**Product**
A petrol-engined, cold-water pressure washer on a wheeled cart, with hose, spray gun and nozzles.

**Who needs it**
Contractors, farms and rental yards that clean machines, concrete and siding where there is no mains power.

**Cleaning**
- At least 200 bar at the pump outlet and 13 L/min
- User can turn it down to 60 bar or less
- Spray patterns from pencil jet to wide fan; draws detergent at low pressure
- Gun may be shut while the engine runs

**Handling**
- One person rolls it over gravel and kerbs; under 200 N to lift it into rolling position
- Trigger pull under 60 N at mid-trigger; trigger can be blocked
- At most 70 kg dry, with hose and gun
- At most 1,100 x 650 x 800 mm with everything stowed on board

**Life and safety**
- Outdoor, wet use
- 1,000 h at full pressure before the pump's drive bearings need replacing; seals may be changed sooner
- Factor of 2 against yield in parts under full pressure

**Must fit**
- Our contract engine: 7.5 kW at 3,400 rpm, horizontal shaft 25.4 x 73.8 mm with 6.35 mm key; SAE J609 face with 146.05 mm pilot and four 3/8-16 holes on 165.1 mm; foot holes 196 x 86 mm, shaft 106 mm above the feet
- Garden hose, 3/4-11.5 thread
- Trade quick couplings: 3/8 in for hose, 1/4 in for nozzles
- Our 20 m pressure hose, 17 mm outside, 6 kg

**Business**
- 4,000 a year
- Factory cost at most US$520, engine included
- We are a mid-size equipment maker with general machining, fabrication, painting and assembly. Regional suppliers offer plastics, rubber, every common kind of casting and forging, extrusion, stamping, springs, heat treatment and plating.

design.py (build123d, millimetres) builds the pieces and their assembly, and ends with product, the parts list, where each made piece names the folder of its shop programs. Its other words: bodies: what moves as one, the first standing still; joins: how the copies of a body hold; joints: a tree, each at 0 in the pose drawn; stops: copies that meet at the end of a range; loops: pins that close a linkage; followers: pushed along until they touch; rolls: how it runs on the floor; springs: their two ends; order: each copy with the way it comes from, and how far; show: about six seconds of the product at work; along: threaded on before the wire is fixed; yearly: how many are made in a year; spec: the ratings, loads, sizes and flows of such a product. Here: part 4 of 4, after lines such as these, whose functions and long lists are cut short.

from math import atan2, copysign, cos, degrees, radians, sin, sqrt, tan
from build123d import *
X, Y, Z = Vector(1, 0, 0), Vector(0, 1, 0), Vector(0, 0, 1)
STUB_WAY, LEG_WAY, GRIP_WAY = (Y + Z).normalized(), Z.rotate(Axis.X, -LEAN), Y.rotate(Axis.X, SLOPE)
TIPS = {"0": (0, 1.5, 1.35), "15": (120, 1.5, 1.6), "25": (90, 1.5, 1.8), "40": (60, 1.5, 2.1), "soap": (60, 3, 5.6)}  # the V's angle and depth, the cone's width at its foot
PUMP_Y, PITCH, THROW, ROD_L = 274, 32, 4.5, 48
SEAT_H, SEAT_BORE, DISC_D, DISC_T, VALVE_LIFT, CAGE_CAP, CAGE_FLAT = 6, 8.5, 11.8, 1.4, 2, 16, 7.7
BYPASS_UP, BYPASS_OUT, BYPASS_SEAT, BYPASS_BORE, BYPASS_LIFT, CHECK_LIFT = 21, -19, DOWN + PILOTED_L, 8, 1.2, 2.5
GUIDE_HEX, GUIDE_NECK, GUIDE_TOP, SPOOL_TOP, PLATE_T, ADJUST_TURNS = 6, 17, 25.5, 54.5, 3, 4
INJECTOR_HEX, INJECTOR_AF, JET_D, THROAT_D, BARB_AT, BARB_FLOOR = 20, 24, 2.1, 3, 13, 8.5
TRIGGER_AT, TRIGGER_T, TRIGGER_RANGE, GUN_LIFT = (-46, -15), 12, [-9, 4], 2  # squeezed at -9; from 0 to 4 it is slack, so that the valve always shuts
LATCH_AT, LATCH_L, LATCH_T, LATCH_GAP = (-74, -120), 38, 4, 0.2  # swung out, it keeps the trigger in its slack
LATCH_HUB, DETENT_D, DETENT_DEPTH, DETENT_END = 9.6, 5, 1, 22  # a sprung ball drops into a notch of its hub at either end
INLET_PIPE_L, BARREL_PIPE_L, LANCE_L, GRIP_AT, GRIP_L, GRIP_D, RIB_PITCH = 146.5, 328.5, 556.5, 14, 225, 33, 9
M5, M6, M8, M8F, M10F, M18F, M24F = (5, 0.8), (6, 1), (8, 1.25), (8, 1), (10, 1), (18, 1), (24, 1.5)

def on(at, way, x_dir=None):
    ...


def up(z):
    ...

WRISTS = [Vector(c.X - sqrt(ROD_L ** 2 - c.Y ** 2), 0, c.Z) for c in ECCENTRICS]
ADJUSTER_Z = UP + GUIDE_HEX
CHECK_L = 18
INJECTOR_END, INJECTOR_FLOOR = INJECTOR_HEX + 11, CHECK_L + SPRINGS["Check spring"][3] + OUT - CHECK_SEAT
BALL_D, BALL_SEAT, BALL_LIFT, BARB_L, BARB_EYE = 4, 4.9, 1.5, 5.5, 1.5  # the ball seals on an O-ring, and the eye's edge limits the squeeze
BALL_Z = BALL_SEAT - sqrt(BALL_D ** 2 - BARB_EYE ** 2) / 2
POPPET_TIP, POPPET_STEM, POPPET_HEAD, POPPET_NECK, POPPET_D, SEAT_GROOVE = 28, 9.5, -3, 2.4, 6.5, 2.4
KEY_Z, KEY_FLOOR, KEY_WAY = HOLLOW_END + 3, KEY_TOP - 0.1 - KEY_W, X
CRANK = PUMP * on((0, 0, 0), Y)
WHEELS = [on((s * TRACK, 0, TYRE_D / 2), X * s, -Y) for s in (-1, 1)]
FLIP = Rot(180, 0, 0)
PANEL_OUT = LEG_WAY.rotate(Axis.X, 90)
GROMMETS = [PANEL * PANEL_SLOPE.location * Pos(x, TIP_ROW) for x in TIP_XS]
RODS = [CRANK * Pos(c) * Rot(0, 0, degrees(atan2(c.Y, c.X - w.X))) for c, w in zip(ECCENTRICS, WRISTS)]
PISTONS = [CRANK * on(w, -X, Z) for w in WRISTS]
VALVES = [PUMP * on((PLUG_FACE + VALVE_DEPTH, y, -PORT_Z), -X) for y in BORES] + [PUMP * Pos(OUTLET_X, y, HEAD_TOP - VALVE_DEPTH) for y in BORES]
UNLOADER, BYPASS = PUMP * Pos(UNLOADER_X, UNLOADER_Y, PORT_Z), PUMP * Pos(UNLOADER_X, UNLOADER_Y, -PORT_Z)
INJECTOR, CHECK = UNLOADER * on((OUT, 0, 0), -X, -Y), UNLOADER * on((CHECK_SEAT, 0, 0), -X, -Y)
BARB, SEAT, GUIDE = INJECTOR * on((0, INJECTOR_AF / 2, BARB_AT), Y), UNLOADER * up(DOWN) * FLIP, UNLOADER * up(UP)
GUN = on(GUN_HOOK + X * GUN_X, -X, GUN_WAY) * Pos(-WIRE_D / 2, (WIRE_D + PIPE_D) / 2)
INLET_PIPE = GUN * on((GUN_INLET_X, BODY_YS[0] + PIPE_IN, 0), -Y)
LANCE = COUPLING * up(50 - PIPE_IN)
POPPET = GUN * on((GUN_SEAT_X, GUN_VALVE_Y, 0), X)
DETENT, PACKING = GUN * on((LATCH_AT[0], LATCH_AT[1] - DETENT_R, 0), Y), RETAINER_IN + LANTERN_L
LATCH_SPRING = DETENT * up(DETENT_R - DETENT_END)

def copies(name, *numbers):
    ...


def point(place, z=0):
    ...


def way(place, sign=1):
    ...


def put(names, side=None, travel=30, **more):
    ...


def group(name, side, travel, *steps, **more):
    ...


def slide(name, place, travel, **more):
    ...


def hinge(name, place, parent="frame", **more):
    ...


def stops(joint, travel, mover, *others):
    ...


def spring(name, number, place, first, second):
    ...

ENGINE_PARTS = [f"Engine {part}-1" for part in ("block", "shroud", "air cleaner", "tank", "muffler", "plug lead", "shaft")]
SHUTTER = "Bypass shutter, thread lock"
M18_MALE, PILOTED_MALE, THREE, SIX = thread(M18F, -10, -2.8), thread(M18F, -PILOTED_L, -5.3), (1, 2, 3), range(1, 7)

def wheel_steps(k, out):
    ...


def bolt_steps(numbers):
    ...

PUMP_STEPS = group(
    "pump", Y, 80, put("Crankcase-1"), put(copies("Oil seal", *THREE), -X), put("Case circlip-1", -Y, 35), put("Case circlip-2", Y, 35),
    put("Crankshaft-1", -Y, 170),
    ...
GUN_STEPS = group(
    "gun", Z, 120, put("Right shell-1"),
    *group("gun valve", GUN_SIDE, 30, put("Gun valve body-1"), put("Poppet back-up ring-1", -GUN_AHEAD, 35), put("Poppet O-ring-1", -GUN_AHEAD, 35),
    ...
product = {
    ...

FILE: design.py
    "joints": [
        *[hinge(f"wheel {k}", on(place.position, X)) for k, place in enumerate(WHEELS, 1)],
        hinge("crank", CRANK),
        *[hinge(f"rod {k}", place, "crank") for k, place in enumerate(RODS, 1)],
        *[slide(f"plunger {k}", place, [w.X + ROD_L - THROW, w.X + ROD_L + THROW]) for k, place, w in zip(THREE, PISTONS, WRISTS)],
        *[slide(f"valve {k}", place * up(SEAT_H), [0, VALVE_LIFT]) for k, place in enumerate(VALVES, 1)],
        {**hinge("knob", UNLOADER * up(ADJUSTER_Z)), "type": "screw", "pitch": M24F[1], "range": [0, 360 * ADJUST_TURNS]},
        # The detergent ball has no stop: suction draws it open until its spring balances the flow.
        slide("bypass", UNLOADER, [0, BYPASS_LIFT]), slide("check", CHECK, [0, CHECK_LIFT]), slide("detergent", BARB * up(BALL_Z), [-BALL_LIFT, 0], holds_by="load"),
        slide("gun", Pos(GUN.position), [0, 120], loose=True),
        hinge("trigger", GUN * Pos(TRIGGER_AT), "gun", range=TRIGGER_RANGE, holds_by="hand"), slide("poppet", POPPET, [-GUN_LIFT, 0], on="gun"),
        hinge("latch", GUN * Pos(LATCH_AT), "gun", range=[-90, 0], after={"trigger": TRIGGER_RANGE[1]}, holds_by=["Latch ball-1", "Trigger latch-1"]),
        slide("detent", DETENT, [-DETENT_DEPTH - 0.2, 0], on="gun")],
    "loops": [{"between": [f"rod {k}", f"plunger {k}"], "at": point(place), "axis": list(Y)} for k, place in enumerate(PISTONS, 1)],
    "followers": [{"joint": "poppet", "between": ["Gun poppet-1", "Trigger pad-1"], "toward": 1}, {"joint": "detent", "between": ["Latch ball-1", "Trigger latch-1"], "toward": 1}],
    "stops": [
        *[stop for k in SIX for stop in stops(f"valve {k}", (0, VALVE_LIFT), f"Valve disc-{k}", f"Valve seat-{k}", f"Valve cage-{k}")],
        *stops("bypass", [0], f"{SHUTTER}-1", "Bypass seat-1"), *stops("bypass", [BYPASS_LIFT], "Unloader piston-1", "Spring guide-1"),
        *stops("detergent", [0], "Detergent ball-1", "Detergent barb-1"), *stops("trigger", TRIGGER_RANGE, "Trigger-1", "Right shell-1", "Right shell-1"),
        *stops("check", (0, CHECK_LIFT), "Check plunger-1", "Unloader housing-1", "Injector-1"),
        *stops("latch", (0, -90), "Trigger latch-1", "Inlet pipe-1", "Right shell-1"),
        *stops("knob", (0, 360 * ADJUST_TURNS), "Spring guide-1", "Adjuster-1", "Adjuster pin-1")],

    "springs": [
        *[spring("Valve spring", k, place * up(SEAT_H + DISC_T), f"valve {k}", "frame") for k, place in enumerate(VALVES, 1)],
        spring("Main spring", 1, UNLOADER * up(SPOOL_TOP + PLATE_T), "bypass", "knob"), spring("Check spring", 1, CHECK * up(CHECK_L), "check", "frame"),
        spring("Ball spring", 1, BARB * up(-BARB_FLOOR), "frame", "detergent"), spring("Gun spring", 1, POPPET * up(POPPET_HEAD) * FLIP, "poppet", "gun"),
        spring("Latch spring", 1, LATCH_SPRING, "gun", "detent")],
    "rolls": {"along": [0, -1, 0], "wheels": [["wheel 1", "Tyre-1"], ["wheel 2", "Tyre-2"]]},

    "order": [
        put("Base-1"), put("Axle-1", X, 440),
        *[put(copies(part, 1, 2), -Z) for part in ("Foot", "Foot washer", "Foot bolt")], put(copies("Flange nut", 9, 10), Z, 15),
        *group("bumper", -Y, 150, put("Bumper-1"), put(copies("Crush sleeve", *range(5, 10)), X)), *bolt_steps((5, 6, 7, 8)),
        *group("lance hook", X, 50, put("Lance hook-1"), put("Hook nut-2", -X, 55), put("Hook cap-2", Z)), put("Hook nut-1", -X, 20),
        *wheel_steps(1, -X), *wheel_steps(2, X),
        put(copies("Engine mount", 1, 2, 3, 4), Z, 20), put(copies("Flange nut", 11, 12, 13, 14), -Z, 15),
        put(ENGINE_PARTS, Z, 260), put(copies("Flange nut", 15, 16), path=[[0, 0, 14], [-150, 0, 0]]), put(copies("Flange nut", 17, 18), Z, 15), put("Key-1", KEY_WAY, 10),
        *PUMP_STEPS, put(copies("Lock washer", 1, 2, 3, 4), Y, 5), put(copies("Engine screw", 1, 2, 3, 4), Y, 28),
        *group("handle", STUB_WAY, 160, put("Handle-1"), put(copies("Crush sleeve", 1, 2, 3, 4), X), put("Panel-1", PANEL_OUT), put("Hose hanger-1", Y), put("Gun hook-1", X), put("Hook cap-1", Z),
               put(copies("Grommet", *range(1, 6)), way(GROMMETS[0]), 10)), *bolt_steps((1, 2, 3, 4)),
        *[step for tip in TIPS for step in group(f"tip {tip}", way(GROMMETS[0]), 25, put(f"Tip {tip}-1"), put(f"Collar {tip}-1", way(GROMMETS[0]), 12))],
        put("Detergent tube-1", in_place="wound"), put("Pressure hose-1", in_place="wound"), *GUN_STEPS],
    "show": [{"move": {"roll": 250}, "seconds": 1.5}, {"move": {"knob": 720, "gun": 120}, "seconds": 1}, {"move": {"trigger": TRIGGER_RANGE[0], "check": CHECK_LIFT}, "seconds": 0.5},
             {"move": {"crank": 1440}, "seconds": 3, "steady": True}, {"move": {"trigger": 0, "check": 0, "bypass": BYPASS_LIFT}, "seconds": 0.5}],
    "spec": {
        "use": "outdoor, wet", "rpm": 3400, "grams": 60000,
        "mates": [["Engine flange-1", "PCD 165.1"]],
        "loads": [{"in": name, "bar": 234} for name in ("Pump head-1", "Unloader housing-1", "Gun valve body-1", "Lance-1")] + [{"joint": "crank", "newton_metres": 21}],
        "flows": [
            {"of": "water", "bar": 234, "in": point(BYPASS * on((BYPASS_OUT, 0, 0), -X), 12), "out": point(INJECTOR, INJECTOR_END + 6), "bore": 2,
             "open": {"check": CHECK_LIFT, **{f"valve {k}": VALVE_LIFT for k in SIX}}, "shut": {"check": 0}},
            {"of": "water", "bar": 234, "in": point(INLET_PIPE, INLET_PIPE_L + 15), "out": point(LANCE, LANCE_L + 8), "bore": 1, "open": {"trigger": TRIGGER_RANGE[0]}, "shut": {"trigger": 0}}]},
}
